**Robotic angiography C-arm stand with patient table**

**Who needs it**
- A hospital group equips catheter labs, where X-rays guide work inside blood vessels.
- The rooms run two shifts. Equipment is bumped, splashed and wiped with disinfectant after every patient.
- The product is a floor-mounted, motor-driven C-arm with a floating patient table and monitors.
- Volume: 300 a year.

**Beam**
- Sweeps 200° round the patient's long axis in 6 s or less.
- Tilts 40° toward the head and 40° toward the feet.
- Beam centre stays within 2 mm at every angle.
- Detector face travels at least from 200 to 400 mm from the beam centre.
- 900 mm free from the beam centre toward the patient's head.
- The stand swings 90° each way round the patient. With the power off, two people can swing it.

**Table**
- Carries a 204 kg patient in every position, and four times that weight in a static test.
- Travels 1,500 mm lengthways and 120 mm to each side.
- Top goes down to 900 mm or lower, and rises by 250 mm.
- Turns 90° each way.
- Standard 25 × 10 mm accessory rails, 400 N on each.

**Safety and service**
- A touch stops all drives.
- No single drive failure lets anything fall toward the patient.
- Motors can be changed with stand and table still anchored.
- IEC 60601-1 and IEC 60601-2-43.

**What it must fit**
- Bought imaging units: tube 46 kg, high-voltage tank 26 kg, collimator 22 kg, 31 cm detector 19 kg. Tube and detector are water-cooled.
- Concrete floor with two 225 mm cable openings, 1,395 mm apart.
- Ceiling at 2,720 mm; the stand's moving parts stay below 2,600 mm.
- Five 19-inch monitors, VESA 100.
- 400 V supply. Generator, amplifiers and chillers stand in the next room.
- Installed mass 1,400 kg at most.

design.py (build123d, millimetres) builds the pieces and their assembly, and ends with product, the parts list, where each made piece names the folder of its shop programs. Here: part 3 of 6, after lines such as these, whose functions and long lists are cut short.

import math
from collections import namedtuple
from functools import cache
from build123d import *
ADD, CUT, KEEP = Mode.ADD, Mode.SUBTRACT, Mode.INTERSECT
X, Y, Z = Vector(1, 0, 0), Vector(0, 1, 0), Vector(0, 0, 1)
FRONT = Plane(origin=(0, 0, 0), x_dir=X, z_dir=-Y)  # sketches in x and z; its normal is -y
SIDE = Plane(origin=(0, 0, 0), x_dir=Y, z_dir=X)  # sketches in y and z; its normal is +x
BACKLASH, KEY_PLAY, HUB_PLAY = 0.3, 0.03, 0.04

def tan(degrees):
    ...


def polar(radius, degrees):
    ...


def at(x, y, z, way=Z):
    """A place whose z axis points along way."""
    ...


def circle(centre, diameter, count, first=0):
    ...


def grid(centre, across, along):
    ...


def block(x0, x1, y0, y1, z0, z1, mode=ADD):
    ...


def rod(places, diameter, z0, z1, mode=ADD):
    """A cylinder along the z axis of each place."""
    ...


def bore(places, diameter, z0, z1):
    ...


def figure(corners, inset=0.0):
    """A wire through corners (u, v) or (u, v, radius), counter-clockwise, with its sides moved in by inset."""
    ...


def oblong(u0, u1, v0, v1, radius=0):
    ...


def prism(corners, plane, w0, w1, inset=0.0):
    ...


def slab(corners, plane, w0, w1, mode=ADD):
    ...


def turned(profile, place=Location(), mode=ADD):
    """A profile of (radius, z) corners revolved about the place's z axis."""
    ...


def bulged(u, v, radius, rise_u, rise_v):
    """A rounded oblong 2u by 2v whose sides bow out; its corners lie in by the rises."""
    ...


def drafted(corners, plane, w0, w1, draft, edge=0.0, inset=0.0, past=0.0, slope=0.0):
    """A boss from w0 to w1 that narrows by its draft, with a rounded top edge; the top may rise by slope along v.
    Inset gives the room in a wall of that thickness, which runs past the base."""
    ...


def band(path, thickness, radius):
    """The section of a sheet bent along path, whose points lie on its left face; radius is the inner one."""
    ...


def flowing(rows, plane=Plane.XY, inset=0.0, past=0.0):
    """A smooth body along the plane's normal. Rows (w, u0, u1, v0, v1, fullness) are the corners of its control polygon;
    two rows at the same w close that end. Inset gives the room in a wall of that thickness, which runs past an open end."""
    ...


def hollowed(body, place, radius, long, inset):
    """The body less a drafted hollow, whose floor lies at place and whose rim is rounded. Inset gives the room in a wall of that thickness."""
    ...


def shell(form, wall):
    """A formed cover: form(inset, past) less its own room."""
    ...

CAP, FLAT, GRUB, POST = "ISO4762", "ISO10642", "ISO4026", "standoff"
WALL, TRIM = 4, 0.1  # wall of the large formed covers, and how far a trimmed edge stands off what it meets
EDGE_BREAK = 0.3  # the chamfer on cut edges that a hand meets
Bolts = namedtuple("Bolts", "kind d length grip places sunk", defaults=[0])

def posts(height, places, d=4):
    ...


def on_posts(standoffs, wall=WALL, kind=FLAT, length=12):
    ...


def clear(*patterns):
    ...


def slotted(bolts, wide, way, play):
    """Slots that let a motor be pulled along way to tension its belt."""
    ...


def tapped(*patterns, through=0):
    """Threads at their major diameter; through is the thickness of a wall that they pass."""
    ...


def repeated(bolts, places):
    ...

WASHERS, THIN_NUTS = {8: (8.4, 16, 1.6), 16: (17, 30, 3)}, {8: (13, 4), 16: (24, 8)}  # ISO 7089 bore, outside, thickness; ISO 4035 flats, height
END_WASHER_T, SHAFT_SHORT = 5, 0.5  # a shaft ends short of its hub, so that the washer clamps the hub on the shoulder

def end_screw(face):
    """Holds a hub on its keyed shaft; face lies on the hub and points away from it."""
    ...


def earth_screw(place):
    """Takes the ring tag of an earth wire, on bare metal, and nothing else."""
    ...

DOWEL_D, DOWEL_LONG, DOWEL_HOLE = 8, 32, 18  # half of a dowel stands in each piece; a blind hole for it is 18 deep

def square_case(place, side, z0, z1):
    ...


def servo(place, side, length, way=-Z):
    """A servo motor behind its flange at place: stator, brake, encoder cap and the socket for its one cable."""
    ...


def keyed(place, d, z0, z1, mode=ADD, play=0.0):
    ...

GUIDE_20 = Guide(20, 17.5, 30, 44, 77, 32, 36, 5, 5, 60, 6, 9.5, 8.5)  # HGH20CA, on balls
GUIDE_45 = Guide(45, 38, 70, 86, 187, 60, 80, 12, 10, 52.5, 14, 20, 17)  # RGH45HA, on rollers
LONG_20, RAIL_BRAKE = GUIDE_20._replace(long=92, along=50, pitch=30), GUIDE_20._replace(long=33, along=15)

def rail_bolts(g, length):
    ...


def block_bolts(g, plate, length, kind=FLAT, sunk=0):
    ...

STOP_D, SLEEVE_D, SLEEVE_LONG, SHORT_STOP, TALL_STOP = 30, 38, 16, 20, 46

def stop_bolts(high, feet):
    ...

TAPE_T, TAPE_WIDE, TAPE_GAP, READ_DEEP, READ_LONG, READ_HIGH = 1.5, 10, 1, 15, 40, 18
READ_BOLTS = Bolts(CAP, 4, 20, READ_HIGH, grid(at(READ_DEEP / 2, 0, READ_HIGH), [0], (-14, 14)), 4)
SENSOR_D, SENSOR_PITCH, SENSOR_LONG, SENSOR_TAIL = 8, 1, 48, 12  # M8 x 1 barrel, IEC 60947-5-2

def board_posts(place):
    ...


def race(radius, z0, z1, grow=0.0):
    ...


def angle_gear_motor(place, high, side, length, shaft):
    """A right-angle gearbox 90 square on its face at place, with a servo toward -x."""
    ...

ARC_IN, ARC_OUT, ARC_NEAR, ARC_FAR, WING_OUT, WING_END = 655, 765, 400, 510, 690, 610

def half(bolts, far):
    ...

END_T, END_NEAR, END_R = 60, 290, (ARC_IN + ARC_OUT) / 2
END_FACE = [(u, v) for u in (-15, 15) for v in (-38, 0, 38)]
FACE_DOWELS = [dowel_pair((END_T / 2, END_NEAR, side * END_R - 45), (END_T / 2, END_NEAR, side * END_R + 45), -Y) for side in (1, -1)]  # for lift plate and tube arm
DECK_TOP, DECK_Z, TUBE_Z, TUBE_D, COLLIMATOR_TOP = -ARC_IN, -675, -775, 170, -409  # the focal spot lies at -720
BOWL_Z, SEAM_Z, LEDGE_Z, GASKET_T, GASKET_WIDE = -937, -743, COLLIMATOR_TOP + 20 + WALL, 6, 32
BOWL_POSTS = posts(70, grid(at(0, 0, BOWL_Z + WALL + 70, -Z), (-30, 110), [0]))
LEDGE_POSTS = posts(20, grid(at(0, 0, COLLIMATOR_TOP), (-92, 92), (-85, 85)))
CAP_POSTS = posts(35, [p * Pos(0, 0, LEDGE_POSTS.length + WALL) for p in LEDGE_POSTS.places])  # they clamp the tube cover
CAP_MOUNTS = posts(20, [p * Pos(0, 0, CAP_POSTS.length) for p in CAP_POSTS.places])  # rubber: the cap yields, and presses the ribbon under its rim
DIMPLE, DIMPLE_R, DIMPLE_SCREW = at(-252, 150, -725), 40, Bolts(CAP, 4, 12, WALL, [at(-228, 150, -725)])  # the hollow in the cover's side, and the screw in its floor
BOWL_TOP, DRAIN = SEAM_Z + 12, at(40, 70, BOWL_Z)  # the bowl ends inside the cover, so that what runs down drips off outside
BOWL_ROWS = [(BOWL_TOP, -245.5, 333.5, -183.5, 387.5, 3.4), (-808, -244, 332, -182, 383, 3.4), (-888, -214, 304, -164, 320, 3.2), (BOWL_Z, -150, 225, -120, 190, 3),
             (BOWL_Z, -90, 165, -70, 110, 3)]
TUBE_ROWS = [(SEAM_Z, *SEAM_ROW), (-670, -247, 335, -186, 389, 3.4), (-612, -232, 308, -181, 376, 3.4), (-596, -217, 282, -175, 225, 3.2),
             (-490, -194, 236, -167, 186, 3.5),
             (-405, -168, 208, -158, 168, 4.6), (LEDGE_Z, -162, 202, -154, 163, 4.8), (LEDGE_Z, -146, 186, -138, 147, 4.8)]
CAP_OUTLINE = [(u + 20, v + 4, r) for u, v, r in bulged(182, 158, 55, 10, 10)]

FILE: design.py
RIBBON_T, RIBBON_WAY = 2, at(20, 138, LEDGE_Z)
BEAM_PORT_D = 170  # passes the corners of the full field with the detector at its nearest
CAP_Z = LEDGE_Z + RIBBON_T + GASKET_T - 1  # the cap's rim squeezes the rubber by 1
ARM_NOTCH, NOTCH_Z = oblong(-8, 136, 330, 420), (-ARC_OUT - 4, DECK_TOP + 4)


def tube_bowl_form(inset, past):
    return flowing(BOWL_ROWS, Plane.XY, inset, past)


def tube_cover_form(inset, past):
    return hollowed(flowing(TUBE_ROWS, Plane.XY, inset, past), DIMPLE * Rot(0, 0, 180), DIMPLE_R, 180, inset)


def tube_cap_form(inset, past):
    return drafted(CAP_OUTLINE, Plane.XY, CAP_Z, LEDGE_Z + CAP_POSTS.length + CAP_MOUNTS.length + WALL, 10, 20, inset, past)


@cache
def make_tube_bowl():
    with BuildPart() as bowl:
        shell(tube_bowl_form, WALL)
        slab(ARM_NOTCH, Plane.XY, NOTCH_Z[0], BOWL_TOP + 1, CUT)
        clear(on_posts(BOWL_POSTS))
        bore(DRAIN, 7, -1, WALL + 1)
    return bowl.part


BOWL_FOIL = oblong(-85, 160, -65, 45, 40)


@cache
def make_bowl_foil():
    with BuildPart() as foil:
        slab(BOWL_FOIL, Plane.XY, BOWL_Z + WALL, BOWL_Z + WALL + 1)
        bore([Pos(p.position.X, p.position.Y) for p in BOWL_POSTS.places], 16, BOWL_Z, BOWL_Z + 9)
    return foil.part


COVER_FOIL_ZS = (-520, -440)


@cache
def make_cover_foil():
    with BuildPart() as foil:
        add(flowing(TUBE_ROWS, Plane.XY, WALL, 4))
        block(-400, 400, -400, 400, *COVER_FOIL_ZS, KEEP)
        add(flowing(TUBE_ROWS, Plane.XY, WALL + 1, 4), mode=CUT)
    return foil.part


COLLAR_YS = (372, ARC_NEAR - 3)


@cache
def make_notch_collar():
    """Fills the covers' notch round the end block and the cables."""
    (x0, *_), (x1, *_) = ARM_NOTCH[:2]
    window = [(0, -ARC_OUT), (END_T, -ARC_OUT), (END_T, -676), (126, -676, 8), (126, -ARC_IN, 8), (0, -ARC_IN)]
    with BuildPart() as collar:
        slab(oblong(x0, x1, *NOTCH_Z), FRONT, -COLLAR_YS[0], -COLLAR_YS[1])
        slab(window, FRONT, -COLLAR_YS[0], -COLLAR_YS[1], CUT)
    return collar.part


@cache
def make_tube_cover():
    with BuildPart() as cover:
        shell(tube_cover_form, WALL)
        slab(ARM_NOTCH, Plane.XY, SEAM_Z - 1, NOTCH_Z[1], CUT)
        bore(Location(), BEAM_PORT_D, LEDGE_Z - 10, LEDGE_Z + 1)
        bore(RIBBON_WAY, 7, 1, -WALL - 1)
        clear(on_posts(LEDGE_POSTS, kind=CAP), DIMPLE_SCREW)
    return cover.part


@cache
def make_cap_ring(thick):
    """The ribbon switch on the tube cover's ledge, or the rubber on it."""
    with BuildPart() as ring:
        slab(CAP_OUTLINE, Plane.XY, 0, thick)
        add(prism(CAP_OUTLINE, Plane.XY, 0, thick, GASKET_WIDE), mode=CUT)
    return ring.part


def on_side(corners, k, z0, z, draft):
    """The place at height z in the middle of a bulged, drafted side, whose corner is corners[k]."""
    middle = Vector(*corners[k][:2])
    out = (middle - (Vector(*corners[k - 1][:2]) + Vector(*corners[(k + 1) % 8][:2])) / 2).normalized()
    point = figure(corners).closest_points(middle)[0] - out * ((z - z0) * tan(draft)) + Z * z
    return Plane(origin=point, x_dir=Z.cross(out), z_dir=out + Z * tan(draft)).location


CAP_KEY = on_side(CAP_OUTLINE, 1, CAP_Z, CAP_Z + 18, 10)


@cache
def make_tube_cap():
    with BuildPart() as cap:
        shell(tube_cap_form, WALL)
        bore(CAP_KEY, 12.5, 2, -8)
        clear(on_posts(CAP_MOUNTS))
    return cap.part


@cache
def make_keypad(long, wide, shank=6, d=12.4):
    """An oval key on a round shank."""
    with BuildPart() as key:
        with BuildSketch(Plane.XY.offset(2 * TRIM)):
            Ellipse(long / 2, wide / 2)
        extrude(amount=3)
        with BuildSketch(Plane.XY.offset(3)):
            Ellipse(0.38 * long, 0.34 * wide)
        extrude(amount=1.5)
        rod(Location(), d, -shank, 2 * TRIM)
    return key.part


# ---------------------------------------------------------------- detector lift: the lift plate about the isocenter, the rest about the detector's face

LIFT_RANGE = (170, 470)
LIFT_X, RAIL_SPACING, LIFT_HALF, LIFT_PLATE_T = 45, 150, 97, 20
LIFT_Y = END_NEAR - LIFT_PLATE_T
SLED_Y = LIFT_Y - GUIDE_20.high
SLED_FRONT, SCREW_Y = SLED_Y - 20, SLED_Y - 45
TRAY_Z, TRAY_TOP, SLED_TOP, RAIL_Z, RAIL_LONG = 75, 90, 716, 425, 550
NUT_Z0, NUT_Z1, SUPPORTS_Z, BRACKET_Z, BRACKET_T = 780, 805, (225, 668), 183, 12
LIFT_TEETH, LIFT_SPAN, LIFT_TURN, LIFT_LEAD = (56, 20), 71.5, -50, 5
LIFT_PULLEY_Z, LIFT_PULLEY_WIDE = 162, 16
SCREW = at(LIFT_X, SCREW_Y, 0)
LIFT_MOTOR = SCREW * Pos(*polar(LIFT_SPAN, LIFT_TURN))
LIFT_PULLEYS = [p * Pos(0, 0, LIFT_PULLEY_Z) for p in (SCREW, LIFT_MOTOR)]
LIFT_SERVO = (LIFT_MOTOR * at(0, 0, BRACKET_Z + BRACKET_T, -Z), 42, 115, Z)
RAIL_XS = (LIFT_X - RAIL_SPACING / 2, LIFT_X + RAIL_SPACING / 2)


def on_sled(x, z):
    return Plane(origin=(x, SLED_Y, z), x_dir=Z, z_dir=Y).location


LIFT_RAILS = [on_sled(x, RAIL_Z) for x in RAIL_XS]
LIFT_BLOCKS = [on_sled(x, z) for x in RAIL_XS for z in (665, 825)]
LIFT_RAIL_BOLTS = repeated(rail_bolts(GUIDE_20, RAIL_LONG), LIFT_RAILS)
LIFT_BLOCK_BOLTS = repeated(block_bolts(GUIDE_20, LIFT_PLATE_T, 25), LIFT_BLOCKS)
LIFT_PLATE_BOLTS = Bolts(FLAT, 10, 40, LIFT_PLATE_T, [at(END_T / 2 + u, LIFT_Y, END_R + v, -Y) for u, v in END_FACE])
NUT_BRACKET_BOLTS = Bolts(CAP, 8, 35, LIFT_PLATE_T, grid(at(LIFT_X, END_NEAR, (NUT_Z0 + NUT_Z1) / 2, Y), (-11, 11), [0]))
SAFETY_NUT_T = 15  # it lies under the ball nut's flange, on the same screws
NUT_BOLTS = Bolts(CAP, 5, 35, 10 + SAFETY_NUT_T, circle(SCREW * at(0, 0, NUT_Z0 - 10 - SAFETY_NUT_T, -Z), 40, 4, 45))
SUPPORTS = [SCREW * Pos(0, 0, z) for z in SUPPORTS_Z]
LOCK_NUT = SUPPORTS[0] * Pos(0, 0, -12.5)
SUPPORT_BOLTS = Bolts(CAP, 6, 45, 33, [at(u, -8, 0, -Y) for u in (-23, 23)])
BRACKET_BOLTS = Bolts(FLAT, 5, 30, 20, grid(at(LIFT_X, SLED_Y, BRACKET_Z + BRACKET_T / 2, Y), (-42, 42), [0]))
LIFT_MOTOR_BOLTS = Bolts(CAP, 4, 20, BRACKET_T, circle(LIFT_MOTOR * at(0, 0, BRACKET_Z, -Z), 46, 2, 45))
GUSSET_XS, GUSSET_T = (LIFT_X - 91, LIFT_X + 91), 12
TRAY_BOLTS = Bolts(FLAT, 8, 35, TRAY_TOP - TRAY_Z, [at(LIFT_X + u, SLED_Y - 10, TRAY_Z, -Z) for u in (-72, -24, 24, 72)])
GUSSET_BOLTS = Bolts(FLAT, 6, 30, TRAY_TOP - TRAY_Z, [at(x, y, TRAY_Z, -Z) for x in GUSSET_XS for y in (130, 185)])
GUSSET_BACK_BOLTS = Bolts(FLAT, 5, 30, 20, [at(x, SLED_Y, z, Y) for x in GUSSET_XS for z in (112, 138)])
PANEL_BOLTS = Bolts(CAP, 6, 25, TRAY_TOP - TRAY_Z, grid(at(0, 0, TRAY_TOP), (-160, 160), (-160, 160)))
# The brake sits on the screw itself, behind the belt: it holds 1.3 N m, and the head's 470 N ask 0.34. Its encoder shows a broken belt at once.
LIFT_BRAKE_Z, LIFT_BRAKE_D, LIFT_BRAKE_HIGH, BRAKE_PLATE_T, SCREW_TOP = 694, 48, 25, 10, 714
BRAKE_PLATE_BOLTS = Bolts(FLAT, 5, 30, 20, grid(at(LIFT_X, SLED_Y, LIFT_BRAKE_Z - BRAKE_PLATE_T / 2, Y), (-15, 15), [0]))
LIFT_BRAKE_BOLTS = Bolts(CAP, 3, 30, LIFT_BRAKE_HIGH, circle(SCREW * at(0, 0, LIFT_BRAKE_Z + LIFT_BRAKE_HIGH), 40, 3, 90))
LIFT_BUFFER, LIFT_BUFFER_T = SUPPORTS[1] * at(0, 0, -12.46, -Z), 10  # it comes down on the nut 3.5 past the range
SLED_WINDOW = oblong(LIFT_X - 32, LIFT_X + 65, 122, 180, 8)
LIFT_PLATE_Z0, LIFT_PLATE_Z1, LIMIT_PAST = 626, 864, 1  # an end of the lift plate reaches its sensor just past the range, ahead of the stop
LIMITS = [at(LIFT_X - 45, SLED_FRONT, z, -Y) for z in (LIFT_PLATE_Z0 - LIFT_RANGE[1] - LIMIT_PAST, LIFT_PLATE_Z1 - LIFT_RANGE[0] + LIMIT_PAST)]
COLUMN_X0, COLUMN_X1, COLUMN_TOP, COLUMN_SEAM, COLUMN_BACK, SHOULDER_Z, TOP_Z = -70, 170, 748, 225, 394, 118, 214
FACE_POSTS = posts(70, grid(at(0, 0, TRAY_Z, -Z), (-192, 192), (-90, 90)))
TOP_POSTS = posts(TOP_Z - WALL - TRAY_TOP, [at(x, y, TRAY_TOP) for x, y in ((-135, -135), (135, -135), (-150, 60), (150, 40))])
COLUMN_POSTS = posts(COLUMN_BACK - WALL - SLED_Y, [at(x, SLED_Y, z, Y) for x, z in ((-22, 132), (122, 132), (LIFT_X, 708))])
DETECTOR_BOARD = at(-40, -40, TRAY_TOP)


@cache
def make_lift_plate():
    with BuildPart() as plate:
        slab(oblong(LIFT_X - LIFT_HALF, LIFT_X + LIFT_HALF, LIFT_PLATE_Z0, LIFT_PLATE_Z1, 6), FRONT, -LIFT_Y, -END_NEAR)
        clear(LIFT_PLATE_BOLTS, LIFT_BLOCK_BOLTS, NUT_BRACKET_BOLTS)
        bore(FACE_DOWELS[0], DOWEL_D, 0, LIFT_PLATE_T)
    return plate.part


@cache
def make_nut_bracket():
    with BuildPart() as bracket:
        slab([(LIFT_X - 22, SCREW_Y - 22, 4), (LIFT_X + 22, SCREW_Y - 22, 4), (LIFT_X + 22, LIFT_Y), (LIFT_X - 22, LIFT_Y)], Plane.XY, NUT_Z0, NUT_Z1)
        bore(SCREW, 28.05, NUT_Z0, NUT_Z1)
        tapped(NUT_BRACKET_BOLTS, NUT_BOLTS)
    return bracket.part


@cache
def make_ball_nut():
    with BuildPart() as nut:
        rod(SCREW, 50, NUT_Z0 - 10, NUT_Z0)
        block(0, 99, SCREW_Y - 21, SCREW_Y + 21, 0, 999, KEEP)
        rod(SCREW, 28, NUT_Z0, NUT_Z0 + 32)
        bore(SCREW, 16.06, NUT_Z0 - 10, NUT_Z0 + 32)
        clear(NUT_BOLTS)
    return nut.part


@cache
def make_safety_nut():
    """Runs clear of the screw's thread, and catches it if the balls are lost."""
    low, high = NUT_Z0 - 10 - SAFETY_NUT_T, NUT_Z0 - 10
    with BuildPart() as nut:
        rod(SCREW, 50, low, high)
        block(0, 99, SCREW_Y - 21, SCREW_Y + 21, 0, 999, KEEP)
        bore(SCREW, 16.4, low, high)
        clear(NUT_BOLTS)
    return nut.part


@cache
def make_ball_screw():
    low, high = SUPPORTS_Z
    with BuildPart() as screw:
        rod(SCREW, 16, low + 12.5, high - 12.5)
        rod(SCREW, 12, LIFT_PULLEY_Z + LIFT_PULLEY_WIDE, high + 12.5)
        rod(SCREW, 9, LIFT_PULLEY_Z, SCREW_TOP)
        keyed(SCREW, 9, LIFT_BRAKE_Z + 2, SCREW_TOP - 2)
        keyed(SCREW, 9, LIFT_PULLEY_Z + 2, LIFT_PULLEY_Z + LIFT_PULLEY_WIDE - 2)
    return screw.part


@cache
def make_lift_brake():
    with BuildPart() as brake:
        rod(SCREW, LIFT_BRAKE_D, LIFT_BRAKE_Z, LIFT_BRAKE_Z + LIFT_BRAKE_HIGH)
        bore(SCREW, 18.4, LIFT_BRAKE_Z, SCREW_TOP + 1)
        bore(SCREW, 32.4, LIFT_BRAKE_Z + 3.8, LIFT_BRAKE_Z + 8.2)
        clear(LIFT_BRAKE_BOLTS)
    return brake.part


@cache
def make_lift_brake_hub():
    with BuildPart() as hub:
        rod(SCREW, 18, LIFT_BRAKE_Z + 1, SCREW_TOP)
        rod(SCREW, 32, LIFT_BRAKE_Z + 4, LIFT_BRAKE_Z + 8)
        bore(SCREW, 9 + HUB_PLAY, LIFT_BRAKE_Z, SCREW_TOP)
        keyed(SCREW, 9, LIFT_BRAKE_Z, SCREW_TOP, CUT, KEY_PLAY)
    return hub.part


@cache
def make_lift_brake_plate():
    r = LIFT_BRAKE_D / 2 + 1
    with BuildPart() as plate:
        slab([(LIFT_X - r, SLED_FRONT), (LIFT_X - r, SCREW_Y - r, 20), (LIFT_X + r, SCREW_Y - r, 20), (LIFT_X + r, SLED_FRONT)], Plane.XY, LIFT_BRAKE_Z - BRAKE_PLATE_T, LIFT_BRAKE_Z)
        bore(SCREW, 14, LIFT_BRAKE_Z - BRAKE_PLATE_T, LIFT_BRAKE_Z)
        tapped(BRAKE_PLATE_BOLTS)
        tapped(LIFT_BRAKE_BOLTS, through=BRAKE_PLATE_T)
    return plate.part


@cache
def make_lift_buffer():
    with BuildPart() as ring:
        turned(oblong(9, 15, 0, LIFT_BUFFER_T))
    return ring.part


@cache
def make_lock_nut():
    with BuildPart() as nut:
        slab(oblong(-9.5, 9.5, -9.5, 9.5, 4), Plane.XY, -14, 0)
        bore(Location(), 12, -14, 0)
    return nut.part


@cache
def make_screw_support():
    with BuildPart() as support:
        slab([(-30, -8), (-17, -8), (-17, -18), (17, -18), (17, -8), (30, -8), (30, 25), (-30, 25)], Plane.XY, -12.46, 12.46)
        bore(Location(), 12.04, -13, 13)
        clear(SUPPORT_BOLTS)
    return support.part


@cache
def make_lift_sled():
    with BuildPart() as sled:
        slab(oblong(LIFT_X - LIFT_HALF, LIFT_X + LIFT_HALF, TRAY_TOP, SLED_TOP)[:2] + oblong(LIFT_X - LIFT_HALF, LIFT_X + LIFT_HALF, TRAY_TOP, SLED_TOP, 20)[2:], FRONT,
             -SLED_FRONT, -SLED_Y)
        slab(oblong(LIFT_X - 34, LIFT_X + 34, 296, 644, 8), FRONT, -SLED_FRONT, -SLED_Y, CUT)
        slab(SLED_WINDOW, FRONT, -SLED_FRONT, -SLED_Y, CUT)
        clear(BRACKET_BOLTS, BRAKE_PLATE_BOLTS, GUSSET_BACK_BOLTS)
        tapped(TRAY_BOLTS, COLUMN_POSTS)
        tapped(LIFT_RAIL_BOLTS, repeated(SUPPORT_BOLTS, SUPPORTS), through=20)
        bore(LIMITS, SENSOR_D, 0, -20)
    return sled.part


@cache
def make_lift_motor_bracket():
    x, y = LIFT_MOTOR.position.X, LIFT_MOTOR.position.Y
    with BuildPart() as bracket:
        slab([(LIFT_X - 50, SLED_FRONT), (LIFT_X - 50, SCREW_Y - 25, 10), (x - 26, y - 24, 8), (x + 26, y - 24, 8), (x + 26, SLED_FRONT)], Plane.XY, BRACKET_Z,
             BRACKET_Z + BRACKET_T)
        bore(SCREW, 22, BRACKET_Z, BRACKET_Z + BRACKET_T)
        bore(LIFT_MOTOR, 33, BRACKET_Z, BRACKET_Z + BRACKET_T)
        slotted(LIFT_MOTOR_BOLTS, 5.1, LIFT_MOTOR.position - SCREW.position, 1.5)
        tapped(BRACKET_BOLTS)
    return bracket.part


@cache
def make_lift_motor():
    face = BRACKET_Z + BRACKET_T
    with BuildPart() as motor:
        servo(*LIFT_SERVO)
        rod(LIFT_MOTOR, 30, face - 2.5, face)
        bore(LIFT_MOTOR, 10.06, face - 3, face + 50)
        tapped(LIFT_MOTOR_BOLTS)
    return motor.part


@cache
def make_lift_motor_shaft():
    with BuildPart() as shaft:
        rod(LIFT_MOTOR, 10, LIFT_PULLEY_Z + LIFT_PULLEY_WIDE, BRACKET_Z + BRACKET_T + 49.9)
        rod(LIFT_MOTOR, 8, LIFT_PULLEY_Z, BRACKET_Z)
        keyed(LIFT_MOTOR, 8, LIFT_PULLEY_Z + 2, LIFT_PULLEY_Z + LIFT_PULLEY_WIDE - 2)
    return shaft.part


@cache
def make_gusset():
    with BuildPart() as gusset:
        slab([(114, TRAY_TOP), (SLED_FRONT, TRAY_TOP), (SLED_FRONT, 176), (206, 176), (114, 114)], SIDE, -GUSSET_T / 2, GUSSET_T / 2)
        tapped(*(b._replace(places=[Pos(-GUSSET_XS[0], 0) * p for p in b.places[:2]]) for b in (GUSSET_BOLTS, GUSSET_BACK_BOLTS)))
    return gusset.part

@cache
def make_detector_tray():
    with BuildPart() as tray:
        slab([(-202, -178, 45), (202, -178, 45), (202, 178, 25), (LIFT_X + LIFT_HALF + 6, SLED_Y - 24, 8), (LIFT_X + LIFT_HALF + 2, SLED_Y),
              (LIFT_X - LIFT_HALF - 2, SLED_Y), (-202, 178, 25)], Plane.XY, TRAY_Z, TRAY_TOP)
        slab(oblong(50, 120, -40, 40, 12), Plane.XY, TRAY_Z, TRAY_TOP, CUT)
        clear(TRAY_BOLTS, GUSSET_BOLTS, PANEL_BOLTS)
        tapped(FACE_POSTS, TOP_POSTS, board_posts(DETECTOR_BOARD), through=TRAY_TOP - TRAY_Z)
    return tray.part


GRID_BOLTS = Bolts(FLAT, 4, 12, 6, grid(at(0, 0, 9, -Z), (-165, 165), (-120, 120)))


@cache
def make_flat_detector():
    with BuildPart() as panel:
        slab(oblong(-180, 180, -180, 180, 14), Plane.XY, 15, TRAY_Z)
        slab(oblong(62, 108, -25, 25, 5), Plane.XY, TRAY_Z, TRAY_TOP + 4)
        tapped(PANEL_BOLTS, GRID_BOLTS)
    return panel.part


@cache
def make_scatter_grid():
    with BuildPart() as frame:
        slab(oblong(-175, 175, -165, 165, 12), Plane.XY, 9, 15)
        clear(GRID_BOLTS)
    return frame.part


HOUSING = bulged(260, 260, 85, 16, 16)
BAND_Z, BUMPER_WAIST, BUMPER_TOP = 80, 12, 34
FACE_OUTLINE = bulged(252, 254, 80, 14, 14)
TOP_KEYS = [on_side(HOUSING, k, SHOULDER_Z, SHOULDER_Z + 36, 5) for k in (1, 3, 7)]
RIBBON_LEAD = on_side(FACE_OUTLINE, 7, BAND_Z, 16, -14)
COLUMN_NOTCH = oblong(COLUMN_X0 - 1.5, COLUMN_X1 + 1.5, 88, 330, 40)


def face_cover_form(inset, past):
    return drafted(FACE_OUTLINE, Plane.XY, BAND_Z, 1, 14, 10, inset, past)


def top_cover_form(inset, past):
    return drafted(HOUSING, Plane.XY, SHOULDER_Z, TOP_Z, 5, 42, inset, past)


@cache
def make_detector_face_cover():
    with BuildPart() as cover:
        shell(face_cover_form, WALL)
        clear(on_posts(FACE_POSTS))
        bore(RIBBON_LEAD, 7, 2, -8)
    return cover.part


@cache
def make_detector_top_cover():
    with BuildPart() as cover:
        shell(top_cover_form, WALL)
        slab(COLUMN_NOTCH, Plane.XY, SHOULDER_Z - 1, TOP_Z + 1, CUT)
        clear(on_posts(TOP_POSTS))
        bore(TOP_KEYS, 12.5, 2, -8)
    return cover.part


@cache
def make_proximity_foil():
    """Lies round the beam in the face cover, and stops the lift short of the patient."""
    with BuildPart() as foil:
        slab(oblong(-216, 216, -216, 216, 55), Plane.XY, 1 + WALL, 2 + WALL)
        slab(oblong(-199, 199, -199, 199, 38), Plane.XY, 1 + WALL, 2 + WALL, CUT)
    return foil.part


RIM_RIBBON_ZS, RIM_RIBBON_T = (9, BUMPER_TOP), 1.5


def upper_bumper_room(inset=0):
    return drafted(HOUSING, Plane.XY, SHOULDER_Z, BAND_Z - 15, 8, 0, 5 + inset, 1)


def lower_bumper_room():
    return drafted(FACE_OUTLINE, Plane.XY, BAND_Z, 0, 14).fuse(make_rim_ribbon())


@cache
def make_rim_foil():
    """Lines the upper bumper."""
    with BuildPart() as foil:
        add(upper_bumper_room())
        block(-300, 300, -300, 300, BAND_Z + 8, SHOULDER_Z - 4, KEEP)
        add(upper_bumper_room(1), mode=CUT)
    return foil.part


@cache
def make_rim_ribbon():
    """Lies round the face cover, under the lower bumper."""
    with BuildPart() as ribbon:
        add(drafted(FACE_OUTLINE, Plane.XY, BAND_Z, 0, 14, 0, -RIM_RIBBON_T))
        block(-300, 300, -300, 300, *RIM_RIBBON_ZS, KEEP)
        add(drafted(FACE_OUTLINE, Plane.XY, BAND_Z, 0, 14), mode=CUT)
    return ribbon.part


@cache
def make_upper_bumper():
    with BuildPart() as bumper:
        add(drafted(HOUSING, Plane.XY, SHOULDER_Z, BAND_Z, 8))
        add(upper_bumper_room(), mode=CUT)
    return bumper.part


@cache
def make_lower_bumper():
    rim = bulged(250, 252, 78, 14, 14)
    with BuildPart() as bumper:
        add([drafted(rim, Plane.XY, BUMPER_WAIST, BUMPER_TOP, 16), drafted(rim, Plane.XY, BUMPER_WAIST, 0, 10, 6)])
        add(lower_bumper_room(), mode=CUT)
    return bumper.part


COLUMN = oblong(COLUMN_X0, COLUMN_X1, 20, COLUMN_TOP, 58)
SLOT_X0, SLOT_X1, SLOT_TOP, SLOT_R = -5, 118, 645, 12  # with the lift right down, a finger still has room between the slot's end and the arc
COLUMN_SLOT = oblong(SLOT_X0, SLOT_X1, 20, SLOT_TOP, SLOT_R)
SLOT_RIBBON_HIGH, SLOT_LIP_HIGH, SLOT_LIP_T = 10, 15, 4
SLOT_LEAD = at(SLOT_X0 + SLOT_R, COLUMN_BACK - WALL - SLOT_LIP_T / 2, SLOT_TOP + SLOT_LIP_HIGH / 2, -X)
COLUMN_FRONT_Z = 196


def column_front_form(inset, past):
    return drafted(COLUMN, FRONT, 2 * TRIM - COLUMN_SEAM, -77, 4, 42, inset, past, -7)


def column_back_form(inset, past):
    return drafted(COLUMN, FRONT, -COLUMN_SEAM, -COLUMN_BACK, 3, 20, inset, past)


@cache
def make_column_front_cover():
    with BuildPart() as cover:
        shell(column_front_form, WALL)
        block(-99, 199, 0, 300, 0, COLUMN_FRONT_Z, CUT)
    return cover.part


@cache
def make_column_back_cover():
    with BuildPart() as cover:
        shell(column_back_form, WALL)
        block(-99, 199, 200, 400, 0, SHOULDER_Z, CUT)
        slab(COLUMN_SLOT, FRONT, -COLUMN_BACK - 1, -COLUMN_BACK + 10, CUT)
        clear(on_posts(COLUMN_POSTS))
    return cover.part


@cache
def make_slot_ribbon():
    """A switching edge along the slot's end, which comes down toward the arc: a touch stops the lift. Its lip is bonded inside the cover.."""
    inside, low, top = COLUMN_BACK - WALL, SLOT_TOP - SLOT_RIBBON_HIGH, SLOT_TOP + SLOT_LIP_HIGH
    with BuildPart() as ribbon:
        slab([(inside - SLOT_LIP_T, low, 3), (COLUMN_BACK, low, 3), (COLUMN_BACK, SLOT_TOP), (inside, SLOT_TOP), (inside, top), (inside - SLOT_LIP_T, top)], SIDE,
             SLOT_X0 + SLOT_R, SLOT_X1 - SLOT_R)
    return ribbon.part


COLUMN_MAT_T, COLUMN_BUMPER_T = 3, 12


@cache
def make_column_pad(thick):
    """The mat under the column, or the rubber on it."""
    with BuildPart() as pad:
        slab([(COLUMN_X0 - 5, 264), (COLUMN_X1 + 5, 264), (COLUMN_X1 + 5, COLUMN_BACK + 40, 25), (COLUMN_X0 - 5, COLUMN_BACK + 40, 25)], Plane.XY, -thick, 0)
    return pad.part


# ---------------------------------------------------------------- table (origin on the floor, on its swivel axis)

TABLE_X, TABLE_HIGH, TABLE_HEIGHTS, TABLE_RUN, TABLE_CROSS = 1395, 828, (780, 1080), (-1100, 600), 125
BASE_T, TABLE_RING_TOP, TURN_Z, TURN_TOP, UPRIGHT_TOP, UPRIGHT_T, FLOOR_HOLE = 19, 46, 49, 68, 562, 25, 225
POST_LONG, POST_WIDE, POST_Z, HEAD_Z, HEAD_TOP = 120, 82, 120, 615, 640  # half sizes of the lifting column, and heights
RAIL_SUNK, BLOCK_SUNK, SEAT_PLAY = 2, 3, 0.1  # rails and blocks lie in milled grooves
LIFT_DOWN, LIFT_UP = (high - TABLE_HIGH for high in TABLE_HEIGHTS)
CROSS_Z = HEAD_TOP + GUIDE_20.high
CROSS_TOP = CROSS_Z + 20
BEAM_Z = CROSS_TOP + GUIDE_20.high
BEAM_TOP, BEAM_IN, BEAM_OUT, BEAM_X0, BEAM_X1, BEAM_END_T = 783, 140, 235, -815, 1345, 20
TOP_FOOT, TOP_LONG, TOP_HALF, HEAD_REST = 1365, 3330, 230, 430
UPRIGHT_Y = POST_WIDE - RAIL_SUNK + GUIDE_45.high - BLOCK_SUNK
JACK_X, JACK_LEAD, JACK_TOP, JACK_NUT_ZS, JACK_OVERRUN = -65, 6, TURN_TOP + 64, (215, 285), 3
JACK_SERVO, TABLE_WAY = (at(16, 0, JACK_TOP, -Z), 80, 175, Z), at(82, 0, 0)
SHEET_T, SHEET_R = 1.5, 6
SKIRTS = {"lower": (296, 190, 212, 42, 540), "upper": (304, 198, 222, 245, HEAD_Z), "cap": (311, 236, 258, 566, HEAD_TOP)}  # half length, half width at the corners and in the middle, heights
SIDES = [Location(), Rot(0, 0, 180)]
SKIRT_WAY, TURN_WAY = at(SKIRTS["lower"][0], 110, 168, X), Pos(0, 96)  # the first lies under the upper skirt at its lowest

TABLE_RING_R, FLOOR_BOLTS = 185, grid(Location(), (-240, 240), (-150, 150))
BASE_BOLTS = Bolts(CAP, 10, 30, TABLE_RING_TOP - BASE_T, circle(at(0, 0, TABLE_RING_TOP), 340, 10, 18), 11)
TURN_BOLTS = Bolts(FLAT, 10, 40, TURN_TOP - TURN_Z, circle(at(0, 0, TURN_TOP), 262, 10, 18))
UPRIGHT_FOOT = Bolts(CAP, 10, 30, TURN_TOP - TURN_Z, [at(x, UPRIGHT_Y + UPRIGHT_T / 2, TURN_Z, -Z) for x in range(-150, 151, 75)], 10.5)
JACK_BOLTS = Bolts(FLAT, 8, 35, TURN_TOP - TURN_Z, grid(at(-22, 0, TURN_Z, -Z), (-68, 68), (-36, 36)))
TURN_TIES = grid(at(0, 0, TURN_TOP), (-250, 250), (-150, -40, 40, 150))  # they hold the plate on the mill, and then take cable ties

# The table swivels 180 degrees each way: its dog pushes a puck along a slot in the base, up to the slot's end.
TABLE_SWIVEL, PUCK_R, PUCK_ANGLE, PUCK_WIDE, PUCK_TONGUE, PUCK_ZS = 180, 225, 11, 36, 22, (5, 40)
PUCK_RUN = TABLE_SWIVEL + 1 - 180 + PUCK_ANGLE + math.degrees(math.asin(SLEEVE_D / 2 / PUCK_R))  # it stops the table 1 degree past the range
TABLE_DOG = at(PUCK_R, 0, TURN_Z, -Z)
TABLE_DOG_BOLT = stop_bolts(SHORT_STOP, [TABLE_DOG])
TABLE_READ_HEAD = Rot(0, 0, -25) * at(TABLE_RING_R + TAPE_T + TAPE_GAP, 0, TURN_Z, -Z)
TABLE_READ_WAY = TABLE_READ_HEAD * Pos(READ_DEEP / 2, READ_LONG / 2 + 22)

# A 204 kg patient on the top run right out bends the column with 5.5 kN m, and four times that patient with 19; the four roller blocks together are rated 21.9.
POST_RAIL, POST_RAIL_X = HEAD_Z - POST_Z, (-60, 60)
ON_POST = Plane(origin=(0, POST_WIDE - RAIL_SUNK, 0), x_dir=Z, z_dir=Y).location
POST_RAILS = [side * ON_POST * Pos(POST_Z + POST_RAIL / 2, x) for side in SIDES for x in POST_RAIL_X]
POST_BLOCKS = [side * ON_POST * Pos(UPRIGHT_TOP - GUIDE_45.long / 2, x) for side in SIDES for x in POST_RAIL_X]
POST_RAIL_BOLTS = repeated(rail_bolts(GUIDE_45, POST_RAIL), POST_RAILS)
POST_BLOCK_BOLTS = repeated(block_bolts(GUIDE_45, UPRIGHT_T - BLOCK_SUNK, 40, CAP), POST_BLOCKS)

# A pin on the column passes a limit sensor at each end of the range
LIFT_FLAG = posts(40, [at(0, -POST_WIDE, 200, -Y)], 6)
TABLE_LIMITS = [at(0, -UPRIGHT_Y - UPRIGHT_T, LIFT_FLAG.places[0].position.Z + z, -Y) for z in (LIFT_DOWN - 7, LIFT_UP + 7)]
HEAD_BOLTS = Bolts(FLAT, 12, 50, HEAD_TOP - HEAD_Z, grid(at(0, 0, HEAD_TOP), (-107, 107), (-67, 67)))
PUSH_BOLTS = Bolts(FLAT, 8, 35, HEAD_TOP - HEAD_Z, circle(at(JACK_X, 0, HEAD_TOP), 54, 4, 45))
BATTEN_BOLTS = Bolts(FLAT, 6, 35, HEAD_TOP - HEAD_Z, grid(at(SKIRTS["upper"][0] - 10, 0, HEAD_TOP), [0], (-130, 130)))
CROSS_RAIL, CROSS_X = 480, 245
CROSS_RAILS = [at(x, 0, HEAD_TOP) * Rot(0, 0, 90) for x in (-CROSS_X, CROSS_X)]
CROSS_BLOCKS = [p * Pos(u, 0) for p in CROSS_RAILS for u in (-62.5, 62.5)]
CROSS_RAIL_BOLTS = repeated(rail_bolts(LONG_20, CROSS_RAIL), CROSS_RAILS)
CROSS_BLOCK_BOLTS = repeated(block_bolts(LONG_20, 20, 25), CROSS_BLOCKS)
CROSS_BRAKE_BOLTS = repeated(block_bolts(RAIL_BRAKE, 20, 25), CROSS_RAILS)
CROSS_WAYS = [Pos(-196, -4), Pos(196, 0)]  # for the leads of brakes and sensors
WIRE_SENSOR, WIRE_SIDE, WIRE_HIGH = at(100, -100, CROSS_Z, -Z), 50, 26  # a draw-wire sensor tells how far the top is pushed across
WIRE_BOLTS = Bolts(CAP, 4, 30, WIRE_HIGH, circle(WIRE_SENSOR * Pos(0, 0, WIRE_HIGH), 52, 2, 45), 4.5)
WIRE_ANCHOR = posts(20, [at(WIRE_SENSOR.position.X, 130, HEAD_TOP)])
SLEEVE_Y, SLEEVE_TIES = -80, grid(at(272, 0, CROSS_Z), [0], (-100, -55, 22))  # the sleeves are tied down at the plate's edge
CROSS_DOG_X = -150
CROSS_STOPS = [at(CROSS_DOG_X, side * (TABLE_CROSS + (STOP_D + SLEEVE_D) / 2), HEAD_TOP) for side in (-1, 1)]
CROSS_DOG = at(CROSS_DOG_X, 0, CROSS_Z, -Z)
CROSS_STOP_BOLTS, CROSS_DOG_BOLT = stop_bolts(SHORT_STOP, CROSS_STOPS), stop_bolts(SHORT_STOP, [CROSS_DOG])
RUN_STOPS = [at(x, 114, CROSS_TOP) for x in (BEAM_X0 + TABLE_RUN[1] + SLEEVE_D / 2 + 2, BEAM_X1 + TABLE_RUN[0] - SLEEVE_D / 2 - 2)]  # the frame's ends meet them 2 past the range
RUN_STOP_BOLTS = stop_bolts(TALL_STOP, RUN_STOPS)
RUN_RAIL, RUN_MIDDLE, RUN_Y = 2154, (BEAM_X0 + BEAM_X1) / 2, 175
RUN_RAILS = [at(RUN_MIDDLE, y, BEAM_Z, -Z) for y in (-RUN_Y, RUN_Y)]
RUN_BLOCKS = [at(x, y, BEAM_Z, -Z) for y in (-RUN_Y, RUN_Y) for x in (-163, 193)]
RUN_RAIL_BOLTS = repeated(rail_bolts(LONG_20, RUN_RAIL), RUN_RAILS)
RUN_BLOCK_BOLTS = repeated(block_bolts(LONG_20, 20, 25), RUN_BLOCKS)
RACK_T, RACK_Z, RACK_FLANGE, RUN_PINION_R, RUN_MOTOR_HIGH = 15, 750, 8, 36, 52
RUN_DRIVE = at(0, BEAM_IN - RACK_T - RUN_PINION_R, CROSS_TOP + RUN_MOTOR_HIGH, -Z) * Rot(0, 0, 180)
RUN_SERVO = (RUN_MOTOR_HIGH, 50, 110)
RUN_MOTOR_BOLTS = Bolts(FLAT, 6, 30, 20, circle(RUN_DRIVE * Pos(0, 0, RUN_MOTOR_HIGH + 20), 94, 4, 45))
KEY_HOLES = grid(Location(), (-33, 33), [180])  # the cross slide brings the run motor's screws over them
RACK_BOLTS = Bolts(CAP, 5, 16, RACK_FLANGE, [at(x, BEAM_IN - RACK_FLANGE, RACK_Z + RACK_T + 10, -Y) for x in range(-590, 1100, 280)])
RUN_PINION_END = at(*tuple(RUN_DRIVE.position)[:2], RACK_Z + RACK_T)
# The junction box sits on the frame's outer face, and its trunk runs inside the beam: nothing hangs where the frame passes over the pedestal.
JUNCTION, JUNCTION_DEEP, JUNCTION_SOCKETS = at(480, -BEAM_OUT, 736, -Y), 22, (-48, -24, 0, 24, 48)
JUNCTION_BOLTS = Bolts(CAP, 4, 30, JUNCTION_DEEP, grid(JUNCTION * Pos(0, 0, JUNCTION_DEEP), (-68, 68), [0]))
TRUNK_IN, TRUNK_OUT = JUNCTION * Pos(30, 10), at(840, -BEAM_IN, 752, Y)
TABLE_EARTH = earth_screw(at(85, 38, TURN_TOP))
BEAM_PORTS = [(side * y, (BEAM_Z + BEAM_TOP) / 2) for side in (1, -1) for y in (BEAM_IN + 7, BEAM_OUT - 7.5)]
BEAM_END = Bolts(FLAT, 6, 35, BEAM_END_T, [at(BEAM_END_T, y, z, X) for y, z in BEAM_PORTS])
CAP_BOLTS, CAP_EAR = BEAM_END._replace(places=BEAM_END.places[:2]), 103  # no bar crosses the head end, so that the beam passes between the two caps
BEAM_CAPS = [Pos(BEAM_X0, 0) * Rot(0, 0, 180), Pos(BEAM_X0, 0, BEAM_Z + BEAM_TOP) * Rot(0, 180, 0)]
FOOT_END = Pos(BEAM_X1, 0)
BEAM_END_BOLTS = BEAM_END._replace(places=repeated(BEAM_END, [FOOT_END]).places + repeated(CAP_BOLTS, BEAM_CAPS).places)
TOP_HOLE, TOP_WASHER_T = 11, WASHERS[8][2]  # wide holes take up the scatter of the inserts in the tabletop
TOP_BOLTS = Bolts(CAP, 8, 80, BEAM_TOP - BEAM_Z + TOP_WASHER_T, [at(x, y, BEAM_Z - TOP_WASHER_T, -Z) for y in (-210, 210) for x in (-770, -480, 470, 1240)])
SIDE_RAIL_X0, SIDE_RAIL_X1, SIDE_RAIL_Y, SIDE_RAIL_TOP, SIDE_RAIL_HIGH, SIDE_RAIL_T = -395, 1305, 270, 777, 25, 10  # the 25 x 10 accessory rail
SIDE_RAIL_Z, SIDE_RAIL_MIDDLE = SIDE_RAIL_TOP - SIDE_RAIL_HIGH / 2, (SIDE_RAIL_X0 + SIDE_RAIL_X1) / 2
SIDE_RAILS = [at(SIDE_RAIL_MIDDLE, side * (SIDE_RAIL_Y - SIDE_RAIL_T / 2), SIDE_RAIL_Z, side * Y) for side in (-1, 1)]
SPACER_LONG = SIDE_RAIL_Y - SIDE_RAIL_T / 2 - BEAM_OUT
SIDE_RAIL_HOLES = Bolts(FLAT, 8, 55, SIDE_RAIL_T + SPACER_LONG, grid(Pos(0, 0, SIDE_RAIL_T), (-832, -460, -90, 280, 650, 832), [0]))
SIDE_RAIL_BOLTS = repeated(SIDE_RAIL_HOLES, SIDE_RAILS)


def skirt_bolts(tier):
    long, z = SKIRTS[tier][0] + SHEET_T, {"lower": TURN_TOP - 10, "upper": HEAD_Z - 10, "cap": HEAD_TOP - 12}[tier]
    ys = (-150, -50) if tier == "lower" else [-100]  # the lower tier stands tall above its screws, and has two at each end
    return Bolts(CAP, 4, 12, SHEET_T, [at(side * long, y, z, side * X) for side in (-1, 1) for y in ys])


def skirt_path(tier):
    long, corner, middle = SKIRTS[tier][:3]
    return [(-long, -0.5), (-long, -corner), (0, -middle), (long, -corner), (long, -0.5)]


@cache
def make_skirt(tier):
    """Half a tier of the pedestal's covers. Its cut edges are broken, since hands and feet meet them."""
    with BuildPart() as skirt:
        slab(band(skirt_path(tier), SHEET_T, SHEET_R), Plane.XY, *SKIRTS[tier][3:])
        rims = [*skirt.faces().filter_by(Plane.XY), *skirt.faces().filter_by(Plane.XZ)]
        chamfer([e for rim in rims for e in rim.edges() if abs(e.length - SHEET_T) > 0.01], EDGE_BREAK)
        clear(skirt_bolts(tier))
        if tier == "lower":
            way = Plane(SIDES[1] * SKIRT_WAY)
            slab(oblong(-28, 28, -15, 15, 15), way, -1, 3, CUT)
            chamfer([e for wall in skirt.faces().filter_by(way) for wire in wall.inner_wires() if wire.length > 100 for e in wire.edges()], EDGE_BREAK)
    return skirt.part


def sector(wide, angle, radius):
    """A strip along the puck's circle, about -x."""
    inner, outer = PUCK_R - wide / 2, PUCK_R + wide / 2
    with BuildSketch(mode=Mode.PRIVATE) as strip:
        with BuildLine():
            arcs = [CenterArc((0, 0), r, 180 - angle, 2 * angle) for r in (inner, outer)]
            for end in (0, 1):
                Line(arcs[0] @ end, arcs[1] @ end)
        make_face()
        if radius:
            fillet(strip.vertices(), radius)
    return strip.sketch.face()


def puck_slot():
    return sector(PUCK_TONGUE + 0.4, PUCK_ANGLE + PUCK_RUN, 8)


@cache
def make_table_base():
    """Faced on top."""
    with BuildPart() as base:
        with BuildSketch():
            RectangleRounded(560, 380, 15)
            Circle(FLOOR_HOLE / 2, mode=CUT)
        extrude(amount=BASE_T)
        extrude(puck_slot(), BASE_T, Z, mode=CUT)
        bore(FLOOR_BOLTS, 22, 0, BASE_T)
        tapped(BASE_BOLTS, through=BASE_T)
    return base.part


@cache
def make_table_puck():
    with BuildPart() as puck:
        extrude(sector(PUCK_TONGUE, PUCK_ANGLE, 8).moved(Pos(0, 0, PUCK_ZS[0])), BASE_T - PUCK_ZS[0], Z)
        extrude(sector(PUCK_WIDE, PUCK_ANGLE, 3).moved(Pos(0, 0, BASE_T)), PUCK_ZS[1] - BASE_T, Z)
    return puck.part


@cache
def make_table_outer_ring():
    with BuildPart() as ring:
        turned([(TABLE_RING_R, BASE_T), (TABLE_RING_R, TABLE_RING_TOP), *race(150, BASE_T, TABLE_RING_TOP, 0.04)[::-1]])
        clear(BASE_BOLTS)
    return ring.part


@cache
def make_table_inner_ring():
    with BuildPart() as ring:
        turned([(115, BASE_T + 3), (150, BASE_T + 3), *race(150, BASE_T, TABLE_RING_TOP)[1:-1], (150, TURN_Z), (115, TURN_Z)])
        tapped(TURN_BOLTS)
    return ring.part


@cache
def make_table_tape():
    with BuildPart() as tape:
        turned(oblong(TABLE_RING_R + 0.05, TABLE_RING_R + TAPE_T, TURN_Z - READ_HIGH, TURN_Z - READ_HIGH + TAPE_WIDE))
    return tape.part


@cache
def make_turn_plate():
    """Faced on both sides. The uprights' screws have play in it: the two are set apart with a gauge before they are tightened."""
    with BuildPart() as plate:
        with BuildSketch(Plane.XY.offset(TURN_Z)):
            RectangleRounded(2 * SKIRTS["lower"][0], 364, 15)
        extrude(amount=TURN_TOP - TURN_Z)
        bore([TABLE_WAY, *(side * TURN_WAY for side in SIDES)], 30, TURN_Z, TURN_TOP)
        bore(TABLE_READ_WAY, 14, 0, TURN_Z - TURN_TOP)
        bore(TURN_TIES, 6.6, 0, TURN_Z - TURN_TOP)
        clear(TURN_BOLTS, JACK_BOLTS, repeated(UPRIGHT_FOOT, SIDES))
        tapped(repeated(skirt_bolts("lower"), SIDES), TABLE_EARTH, TABLE_DOG_BOLT, repeated(READ_BOLTS, [TABLE_READ_HEAD]))
    return plate.part


def upright_outline(stock=0):
    return [(-175, TURN_TOP - stock), (175, TURN_TOP - stock), (175, 170, 30), (116, UPRIGHT_TOP, 8), (-116, UPRIGHT_TOP, 8), (-175, 170, 30)]


BLOCK_SEATS = [oblong(x - GUIDE_45.wide / 2 - SEAT_PLAY, x + GUIDE_45.wide / 2 + SEAT_PLAY, UPRIGHT_TOP - GUIDE_45.long - 12, UPRIGHT_TOP + 24, 11) for x in POST_RAIL_X]
RAIL_SEATS = [oblong(x - GUIDE_45.rail / 2 - SEAT_PLAY, x + GUIDE_45.rail / 2 + SEAT_PLAY, POST_Z - 24, HEAD_Z + 24, 11) for x in POST_RAIL_X]


@cache
def make_upright():
    """Its foot and the seats of its blocks are milled in one set-up."""
    with BuildPart() as upright:
        slab(upright_outline(), FRONT, -UPRIGHT_Y, -UPRIGHT_Y - UPRIGHT_T)
        for seat in BLOCK_SEATS:
            slab(seat, FRONT, -UPRIGHT_Y, -UPRIGHT_Y - BLOCK_SUNK, CUT)
        clear(half(POST_BLOCK_BOLTS, 0))
        tapped(UPRIGHT_FOOT)
        bore([SIDES[1] * p for p in TABLE_LIMITS], SENSOR_D, 0, -UPRIGHT_T)
    return upright.part


@cache
def make_jack_case():
    """A spur gearbox with its servo standing on it."""
    with BuildPart() as case:
        slab(oblong(-104, 60, -50, 50, 16), Plane.XY, TURN_TOP, JACK_TOP)
        servo(*JACK_SERVO)
        bore(Pos(JACK_X, 0), 30.06, TURN_TOP + 20, JACK_TOP)
        tapped(JACK_BOLTS)
    return case.part


@cache
def make_jack_spindle():
    """With a stop collar at each end of the nut's run."""
    low, high = JACK_NUT_ZS[0] + LIFT_DOWN - JACK_OVERRUN, JACK_NUT_ZS[1] + LIFT_UP + JACK_OVERRUN
    with BuildPart() as spindle:
        rod(Pos(JACK_X, 0), 30, TURN_TOP + 20, high)
        rod(Pos(JACK_X, 0), 48, low - 12, low)
        rod(Pos(JACK_X, 0), 39, high, high + 12)
    return spindle.part


@cache
def make_jack_nut():
    """Load nut, safety nut and push tube."""
    low, high = JACK_NUT_ZS
    with BuildPart() as nut:
        turned([(15.03, low), (33, low), (33, high), (26, high), (26, HEAD_Z - 30), (35, HEAD_Z - 30), (35, HEAD_Z), (20, HEAD_Z), (20, high), (15.03, high)], Pos(JACK_X, 0))
        tapped(PUSH_BOLTS)
    return nut.part


POST_OUTLINE = oblong(-POST_LONG, POST_LONG, -POST_WIDE, POST_WIDE, 8)
POST_QUARTER = [(POST_LONG - 10, 52, 3), (POST_LONG - 27, 54, 5), (POST_LONG - 29, POST_WIDE - RAIL_SUNK - 20, 3)]
POST_HOLLOW = [(sx * u, sy * v, r) for sx, sy in ((1, 1), (-1, 1), (-1, -1), (1, -1)) for u, v, r in POST_QUARTER[::sx * sy]]


@cache
def make_lift_column():
    with BuildPart() as column:
        slab(POST_OUTLINE, Plane.XY, POST_Z, HEAD_Z)
        slab(POST_HOLLOW, Plane.XY, POST_Z, HEAD_Z, CUT)
        for seat in RAIL_SEATS:
            for side in (-1, 1):
                slab(seat, FRONT, side * POST_WIDE, side * (POST_WIDE - RAIL_SUNK), CUT)
        tapped(HEAD_BOLTS, LIFT_FLAG)
        tapped(POST_RAIL_BOLTS, through=20)
    return column.part


@cache
def make_head_plate():
    long, corner, middle = SKIRTS["cap"][:3]
    with BuildPart() as plate:
        slab([(-long, -corner + 0.5, 7), (0, -middle + 0.5, 7), (long, -corner + 0.5, 7), (long, corner - 0.5, 7), (0, middle - 0.5, 7), (-long, corner - 0.5, 7)],
             Plane.XY, HEAD_Z, HEAD_TOP)
        clear(HEAD_BOLTS, PUSH_BOLTS, repeated(BATTEN_BOLTS, SIDES))
        tapped(CROSS_RAIL_BOLTS, CROSS_STOP_BOLTS, WIRE_ANCHOR, repeated(skirt_bolts("cap"), SIDES))
        bore(KEY_HOLES, 14, HEAD_Z, HEAD_TOP)
    return plate.part


@cache
def make_cover_batten():
    long = SKIRTS["upper"][0]
    with BuildPart() as batten:
        block(long - 20, long, -150, 150, HEAD_Z - 20, HEAD_Z)
        tapped(BATTEN_BOLTS, through=20)
        bore([at(long, y, HEAD_Z - 10, X) for y in (-100, 100)], 4, 0, -20)
    return batten.part


TABLE_BOARD = at(-100, -20, CROSS_TOP)
HOME_SENSOR = at(BEAM_X0 - BEAM_END_T / 2 + TABLE_RUN[1], -125, CROSS_Z, -Z)  # under the frame's end when the top is run back


@cache
def make_cross_plate():
    with BuildPart() as plate:
        slab(oblong(-280, 280, -205, 205, 20), Plane.XY, CROSS_Z, CROSS_TOP)
        bore(CROSS_WAYS, 24, CROSS_Z, CROSS_TOP)
        bore(SLEEVE_TIES, 6.6, 0, CROSS_TOP - CROSS_Z)
        clear(CROSS_BLOCK_BOLTS, CROSS_BRAKE_BOLTS, RUN_BLOCK_BOLTS, RUN_MOTOR_BOLTS)
        tapped(board_posts(TABLE_BOARD), CROSS_DOG_BOLT, WIRE_BOLTS)
        tapped(RUN_STOP_BOLTS, through=CROSS_TOP - CROSS_Z)
        bore(HOME_SENSOR, SENSOR_D, 0, CROSS_Z - CROSS_TOP)
    return plate.part


@cache
def make_wire_sensor():
    with BuildPart() as sensor:
        square_case(WIRE_SENSOR, WIRE_SIDE, 0, WIRE_HIGH)
        clear(WIRE_BOLTS)
    return sensor.part


@cache
def make_run_motor():
    with BuildPart() as motor:
        angle_gear_motor(RUN_DRIVE, *RUN_SERVO, 20)
        tapped(RUN_MOTOR_BOLTS)
    return motor.part


RUN_PINION_Z = CROSS_TOP + RUN_MOTOR_HIGH - RACK_Z


@cache
def make_run_shaft():
    with BuildPart() as shaft:
        rod(RUN_DRIVE, 20, RUN_PINION_Z, RUN_MOTOR_HIGH / 2 - 0.1)
        rod(RUN_DRIVE, 14, RUN_PINION_Z - RACK_T + SHAFT_SHORT, RUN_PINION_Z)
        keyed(RUN_DRIVE, 14, RUN_PINION_Z - RACK_T + 2, RUN_PINION_Z - 2)
        tapped(end_screw(RUN_PINION_END))
    return shaft.part


@cache
def make_run_pinion():
    with BuildPart() as pinion:
        rod(RUN_DRIVE, 2 * RUN_PINION_R - 0.2, RUN_PINION_Z - RACK_T, RUN_PINION_Z)
        bore(RUN_DRIVE, 14 + HUB_PLAY, RUN_PINION_Z - RACK_T, RUN_PINION_Z)
        keyed(RUN_DRIVE, 14, RUN_PINION_Z - RACK_T, RUN_PINION_Z, CUT, KEY_PLAY)
    return pinion.part


@cache
def make_rack():
    """Its screws sit in a flange over the teeth. Rack and pinion are drawn to their pitch lines."""
    with BuildPart() as rack:
        for thick, top in ((RACK_T, RACK_Z + RACK_T), (RACK_FLANGE, BEAM_TOP - 1)):
            block(-TABLE_RUN[1] - 30, -TABLE_RUN[0] + 30, BEAM_IN - thick, BEAM_IN, RACK_Z, top)
        clear(RACK_BOLTS)
    return rack.part


@cache
def make_junction_box():
    with BuildPart() as box:
        slab(oblong(-76, 76, -15, 20, 4), Plane(JUNCTION), 0, JUNCTION_DEEP)
        clear(JUNCTION_BOLTS)
    return box.part


def beam_section(far):
    low, high = sorted(y * (1 if far else -1) for y in (BEAM_IN, BEAM_OUT))
    return oblong(low, high, BEAM_Z, BEAM_TOP, 2), oblong(low + 15, high - 15, BEAM_Z + 14, BEAM_TOP - 10, 5)


@cache
def make_beam(far):
    outline, hollow = beam_section(far)
    with BuildPart() as beam:
        slab(outline, SIDE, BEAM_X0, BEAM_X1)
        slab(hollow, SIDE, BEAM_X0, BEAM_X1, CUT)
        bore(half(TOP_BOLTS, far).places, TOP_HOLE, 0, -TOP_BOLTS.grip)
        tapped(BEAM_END_BOLTS, *[RACK_BOLTS] * far)
        tapped(half(RUN_RAIL_BOLTS, far), half(SIDE_RAIL_BOLTS, far), through=17)
        if not far:
            tapped(JUNCTION_BOLTS)
            bore(TRUNK_IN, 14, 0, -17)
            bore(TRUNK_OUT, 25, 0, -17)
    return beam.part


@cache
def make_beam_end():
    with BuildPart() as plate:
        slab(oblong(-BEAM_OUT, BEAM_OUT, BEAM_Z, BEAM_TOP, 3), SIDE, 0, BEAM_END_T)
        clear(BEAM_END)
    return plate.part


@cache
def make_beam_cap():
    """Its ear meets the run stop, or covers the home sensor."""
    with BuildPart() as cap:
        slab(oblong(CAP_EAR, BEAM_OUT, BEAM_Z, BEAM_TOP, 3), SIDE, 0, BEAM_END_T)
        clear(CAP_BOLTS)
    return cap.part


def top_outline(inset=0):
    head, neck = TOP_FOOT - TOP_LONG + inset, TOP_FOOT - TOP_LONG + HEAD_REST
    side = [(head, -115 + inset, 60), (neck - 25 + inset, -115 + inset, 15), (neck + inset, inset - TOP_HALF, 30), (TOP_FOOT - inset, inset - TOP_HALF, 15)]
    return side + [(u, -v, r) for u, v, r in side[::-1]]


@cache
def make_tabletop():
    """The radiolucent part has a boat-shaped underside, and thins out into the head rest."""
    head = TOP_FOOT - TOP_LONG
    with BuildPart() as top:
        slab(top_outline(), Plane.XY, BEAM_TOP, TABLE_HIGH)
        slab([(head - 1, BEAM_TOP - 1), (head + HEAD_REST + 90, BEAM_TOP - 1), (head + HEAD_REST - 20, TABLE_HIGH - 16), (head - 1, TABLE_HIGH - 14)], FRONT,
             -300, 300, CUT)
        for side in (-1, 1):
            slab([(side * 170, BEAM_TOP - 1), (side * 240, BEAM_TOP - 1), (side * 240, TABLE_HIGH - 10)][::side], SIDE, head - 1, BEAM_X0 - BEAM_END_T - 10, CUT)
        tapped(TOP_BOLTS)
    return top.part


@cache
def make_mattress():
    with BuildPart() as pad:
        add(drafted(top_outline(4), Plane.XY, TABLE_HIGH, TABLE_HIGH + 42, 3))
        fillet(pad.faces().sort_by(Axis.Z)[-1].edges(), 12)
    return pad.part


@cache
def make_side_rail():
    with BuildPart() as rail:
        with BuildSketch():
            SlotOverall(SIDE_RAIL_X1 - SIDE_RAIL_X0 + 8, SIDE_RAIL_HIGH)
        extrude(amount=SIDE_RAIL_T)
        clear(SIDE_RAIL_HOLES)
    return rail.part


@cache
def make_rail_spacer():
    with BuildPart() as spacer:
        turned([(4.5, 0), (7.5, 0), (8, 0.5), (8, SPACER_LONG - 0.5), (7.5, SPACER_LONG), (4.5, SPACER_LONG)])
    return spacer.part


# ---------------------------------------------------------------- tableside controls (origin on top of the near rail, in the middle of each box)

CHASSIS_T, BOX_WALL, BOX_HIGH, BOX_SLOPE, BOX_FRONT, BOX_REAR, STICK_Y = 5, 3, 50, 7, -172, 26, -48
BOXES = {"handle": (-158, 322, 0), "stick": (212, 392, 26), "pan": (937, 276, 0)}  # place along the rail, length, bow of the front
SCREEN_X, SCREEN_TILT, SCREEN_HIGH, SCREEN_KNEE = 595, 21, 36, -62
STICKS = {"handle": (-105, 70), "stick": (-125, -15, 95), "pan": (45,)}
